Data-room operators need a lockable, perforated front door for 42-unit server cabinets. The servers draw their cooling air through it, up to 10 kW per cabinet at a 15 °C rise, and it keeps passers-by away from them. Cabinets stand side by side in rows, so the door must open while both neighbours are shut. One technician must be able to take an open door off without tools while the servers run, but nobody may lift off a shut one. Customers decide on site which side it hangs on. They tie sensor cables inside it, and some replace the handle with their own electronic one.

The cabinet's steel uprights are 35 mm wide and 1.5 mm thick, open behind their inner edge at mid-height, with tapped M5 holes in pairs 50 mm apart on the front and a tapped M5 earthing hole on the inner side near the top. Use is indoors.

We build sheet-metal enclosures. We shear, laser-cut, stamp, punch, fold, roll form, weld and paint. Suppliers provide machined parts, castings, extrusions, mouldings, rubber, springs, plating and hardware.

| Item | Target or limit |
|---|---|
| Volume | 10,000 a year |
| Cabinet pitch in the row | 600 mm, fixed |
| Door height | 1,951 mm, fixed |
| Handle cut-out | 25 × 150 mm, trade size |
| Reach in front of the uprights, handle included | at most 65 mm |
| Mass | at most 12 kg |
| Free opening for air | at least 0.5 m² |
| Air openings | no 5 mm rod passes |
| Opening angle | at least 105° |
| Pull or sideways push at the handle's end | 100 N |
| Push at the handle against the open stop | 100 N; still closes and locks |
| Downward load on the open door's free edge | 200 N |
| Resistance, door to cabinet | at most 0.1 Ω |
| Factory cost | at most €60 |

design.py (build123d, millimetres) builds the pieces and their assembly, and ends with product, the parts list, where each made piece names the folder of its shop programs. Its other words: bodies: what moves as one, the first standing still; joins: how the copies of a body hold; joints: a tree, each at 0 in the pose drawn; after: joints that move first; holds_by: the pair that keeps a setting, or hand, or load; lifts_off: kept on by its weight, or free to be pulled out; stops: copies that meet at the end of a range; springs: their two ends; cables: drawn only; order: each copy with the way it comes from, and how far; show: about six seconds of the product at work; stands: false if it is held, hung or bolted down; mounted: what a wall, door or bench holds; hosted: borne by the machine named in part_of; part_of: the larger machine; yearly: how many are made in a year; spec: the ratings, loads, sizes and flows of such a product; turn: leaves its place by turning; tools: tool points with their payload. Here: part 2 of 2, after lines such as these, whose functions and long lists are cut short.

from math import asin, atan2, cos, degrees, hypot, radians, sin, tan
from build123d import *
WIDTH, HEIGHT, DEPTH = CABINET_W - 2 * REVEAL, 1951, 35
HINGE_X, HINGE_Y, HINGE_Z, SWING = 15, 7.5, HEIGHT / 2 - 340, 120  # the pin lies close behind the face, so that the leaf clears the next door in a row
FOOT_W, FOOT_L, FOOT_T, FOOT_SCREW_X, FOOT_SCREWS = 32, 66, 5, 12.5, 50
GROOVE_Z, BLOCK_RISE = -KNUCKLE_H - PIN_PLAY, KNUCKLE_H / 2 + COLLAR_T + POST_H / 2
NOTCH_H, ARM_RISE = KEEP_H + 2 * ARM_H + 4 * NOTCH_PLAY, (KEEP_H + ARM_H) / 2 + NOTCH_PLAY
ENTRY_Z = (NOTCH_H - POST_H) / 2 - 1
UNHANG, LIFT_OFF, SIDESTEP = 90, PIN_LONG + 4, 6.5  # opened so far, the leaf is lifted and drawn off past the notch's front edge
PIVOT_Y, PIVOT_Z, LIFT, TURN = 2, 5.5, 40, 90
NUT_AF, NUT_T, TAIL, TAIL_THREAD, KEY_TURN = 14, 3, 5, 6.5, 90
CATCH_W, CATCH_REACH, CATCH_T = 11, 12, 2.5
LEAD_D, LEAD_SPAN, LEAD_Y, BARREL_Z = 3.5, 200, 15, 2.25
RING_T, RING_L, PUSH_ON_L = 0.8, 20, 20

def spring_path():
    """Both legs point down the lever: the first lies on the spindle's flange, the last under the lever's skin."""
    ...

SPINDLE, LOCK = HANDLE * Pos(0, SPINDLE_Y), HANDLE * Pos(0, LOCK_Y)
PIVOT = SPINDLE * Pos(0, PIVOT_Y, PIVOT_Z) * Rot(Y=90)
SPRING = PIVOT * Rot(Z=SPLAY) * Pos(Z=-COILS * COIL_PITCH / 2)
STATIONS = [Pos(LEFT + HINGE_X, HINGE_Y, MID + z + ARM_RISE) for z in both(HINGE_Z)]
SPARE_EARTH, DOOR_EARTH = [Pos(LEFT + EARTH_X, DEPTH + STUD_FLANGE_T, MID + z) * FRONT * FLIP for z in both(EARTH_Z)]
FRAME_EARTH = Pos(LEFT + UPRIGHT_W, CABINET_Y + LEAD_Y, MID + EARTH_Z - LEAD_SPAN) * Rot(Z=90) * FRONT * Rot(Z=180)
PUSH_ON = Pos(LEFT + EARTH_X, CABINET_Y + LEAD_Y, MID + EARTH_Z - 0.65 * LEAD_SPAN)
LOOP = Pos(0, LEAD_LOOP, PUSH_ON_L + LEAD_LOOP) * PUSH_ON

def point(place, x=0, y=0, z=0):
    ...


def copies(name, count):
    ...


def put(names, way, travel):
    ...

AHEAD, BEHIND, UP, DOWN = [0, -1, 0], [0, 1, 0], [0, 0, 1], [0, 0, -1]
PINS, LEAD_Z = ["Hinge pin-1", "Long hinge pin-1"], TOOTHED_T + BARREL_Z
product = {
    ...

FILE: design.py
    "joins": [
        # laser stitches, 25 in every 75, fuse the panel's flange with both edges of the stile and shut its box; the rails' tabs are spot welded, their ends TIG welded all round and across the valleys
        # the hinge stile's seam runs unbroken for 100 above and below the middle of each notch, where the door halves bear on the rear wall
        *[["Panel-1", other, "weld"] for other in ("Hinge stile-1", "Lock stile-1", *copies("End rail", 2))],
        *[[rail, stile, "weld"] for rail in copies("End rail", 2) for stile in ("Hinge stile-1", "Lock stile-1")],
        *[[buffer, "Lock stile-1", "glue"] for buffer in copies("Buffer", 2)],
        *[[stud, "Hinge stile-1", "weld"] for stud in copies("Earth stud", 2)],  # stud welded from outside, and capped while the leaf is coated
        ["Pivot pin-1", "Lever-1", "press"],
        ["Earth tab-1", "Earth receptacle-1", "press"],  # the receptacle's own spring grip, parted by hand
    ],

    "joints": [
        # it lifts off only when open; shut, it lies between buffers and cam on the cabinet's upright, which is no piece here
        {"name": "swing", "type": "hinge", "on": "frame", "moves": "leaf", "at": point(STATIONS[0]), "axis": DOWN, "range": [0, SWING],
         "lifts_off": True, "after": {"key": KEY_TURN, "lift": LIFT, "turn": TURN}},
        {"name": "turn", "type": "hinge", "on": "leaf", "moves": "spindle", "at": point(SPINDLE), "axis": BEHIND, "range": [0, TURN],
         "after": {"key": KEY_TURN, "lift": LIFT}, "holds_by": ["O-ring-1", "Spindle-1"]},
        {"name": "lift", "type": "hinge", "on": "spindle", "moves": "lever", "at": point(PIVOT), "axis": [-1, 0, 0], "range": [0, LIFT],
         "after": {"key": KEY_TURN}, "holds_by": ["Lock catch-1", "Handle housing-1"]},
        {"name": "key", "type": "hinge", "on": "lever", "moves": "plug", "at": point(LOCK), "axis": BEHIND, "range": [0, KEY_TURN],
         "holds_by": ["Lock plug-1", "Lock shell-1"]},
    ],
    "stops": [
        {"joint": "swing", "at": SWING, "between": ["Door hinge-1", "Frame hinge-1"]},
        {"joint": "turn", "at": 0, "between": ["Stop washer-1", "Handle housing-1"]},
        {"joint": "turn", "at": TURN, "between": ["Stop washer-1", "Handle housing-1"]},
        {"joint": "lift", "at": LIFT, "between": ["Lever-1", "Spindle-1"]},
    ],
    "springs": [{"copy": "Ejector spring-1", "from": ["spindle", point(SPRING, *(spring_path() @ 0))], "to": ["lever", point(SPRING, *(spring_path() @ 1))]}],
    "cables": [
        {"d": LEAD_D, "finish": "green plastic", "through": [["leaf", point(DOOR_EARTH, 0, -RING_L, LEAD_Z), DOWN], ["frame", point(LOOP), DOWN],
                                                             ["frame", point(PUSH_ON, z=PUSH_ON_L), DOWN]]},
        {"d": LEAD_D, "finish": "green plastic", "through": [["frame", point(PUSH_ON, z=-PUSH_ON_L), DOWN], ["frame", point(FRAME_EARTH, 0, -RING_L, LEAD_Z), DOWN]]},
    ],
    "order": [
        {"group": "grip", "steps": [
            {"put": ["Lever-1"]},
            put(["Lock shell-1", "Lock plug-1"], AHEAD, 30),
            put("Lock nut, thread lock-1", BEHIND, 20),
            put("Ejector spring-1", BEHIND, 20),
            put("Spindle-1", BEHIND, 20),
            put("Pivot pin-1", [1, 0, 0], 30),
            put("O-ring-1", BEHIND, 30)]},
        {"group": "handle", "steps": [
            {"put": ["Handle housing-1"]},
            put("@grip", AHEAD, 40),
            {"put": ["Lock catch-1"], "path": [[0, CATCH_T + 0.5, 0], [-25, 0, 0]]},
            put("Catch washer-1", BEHIND, 25),
            put("Catch screw, thread lock-1", BEHIND, 25)]},
        {"group": "door", "steps": [
            {"put": ["Hinge stile-1"]},
            put(copies("Earth stud", 2), BEHIND, 20),
            put("Panel-1", [1, 0, 0], 60),
            put("Lock stile-1", [1, 0, 0], 60),
            put("End rail-1", UP, 40),
            put("End rail-2", DOWN, 40),
            put("@handle", AHEAD, 50),  # after the welded leaf has been powder coated
            put("Clamp bracket-1", BEHIND, 50),
            put(copies("Bracket screw", 2), BEHIND, 50),
            put("Stop washer-1", BEHIND, 40),
            put("Cam-1", BEHIND, 40),
            put("Cam washer-1", BEHIND, 40),
            put("Cam screw, thread lock-1", BEHIND, 40),
            {"put": copies("Door hinge", 2), "path": [[0, 0, ENTRY_Z - ARM_RISE - BLOCK_RISE], [0, 50, 0]]},
            put(copies("Hinge screw, thread lock", 6), BEHIND, 20),
            put(["Toothed washer-1", *copies("Buffer", 2)], BEHIND, 20),
            put("Earth ring terminal-1", BEHIND, 20),
            put(copies("Earth nut", 2), BEHIND, 20)]},
        {"put": copies("Frame hinge", 2)},
        put(PINS, UP, 30),
        put(copies("Pin clip", 2), [-1, 0, 0], 20),
        put(copies("Frame screw, thread lock", 4), AHEAD, 50),
        put("Toothed washer-2", [1, 0, 0], 20),
        put("Earth ring terminal-2", [1, 0, 0], 20),
        put("Frame earth screw-1", [1, 0, 0], 20),
        {"put": ["@door"], "turn": {"at": point(STATIONS[0]), "axis": DOWN, "angle": UNHANG}, "path": [[0, 0, LIFT_OFF], [-SIDESTEP, 0, 0], [0, -80, 0]]},
        put("Earth tab-1", DOWN, 20),
        put("Earth receptacle-1", UP, 20),
    ],
    "show": [
        {"move": {"key": KEY_TURN}, "seconds": 0.6},
        {"move": {"lift": LIFT}, "seconds": 0.5},
        {"move": {"turn": TURN}, "seconds": 0.8},
        {"move": {"swing": SWING}, "seconds": 1.8},
        {"move": {"swing": 0}, "seconds": 1.4},
        {"move": {"turn": 0}, "seconds": 0.5},
        {"move": {"lift": 0}, "seconds": 0.4},
        {"move": {"key": 0}, "seconds": 0.4},
    ],
    "stands": False,
    "mounted": [*copies("Frame hinge", 2), *copies("Frame screw, thread lock", 4), "Frame earth screw-1", "Toothed washer-2", "Earth ring terminal-2"],
    "spec": {
        "size": [WIDTH, None, HEIGHT],
        "grams": 10000,
        "mates": [["Frame hinge-1", f"holes {FOOT_SCREWS}"]],
        "loads": [{"on": "Lever-1", "newtons": 100, "way": AHEAD}, {"on": "Lock stile-1", "newtons": 200, "way": DOWN},
                  {"joint": "swing", "newtons": 100}, {"joint": "turn", "newtons": 100}, {"joint": "lift", "newtons": 100}],
        # the leaf is unlocked and swung open, its lead is parted, and it is lifted off its pins by the stiles
        "swap": {"pull": UP, "grip": "Lock stile-1", "release": "swing", "tools": False},
        "air": {"in": AHEAD, "watts": 10000, "rise": 15},
    },
}
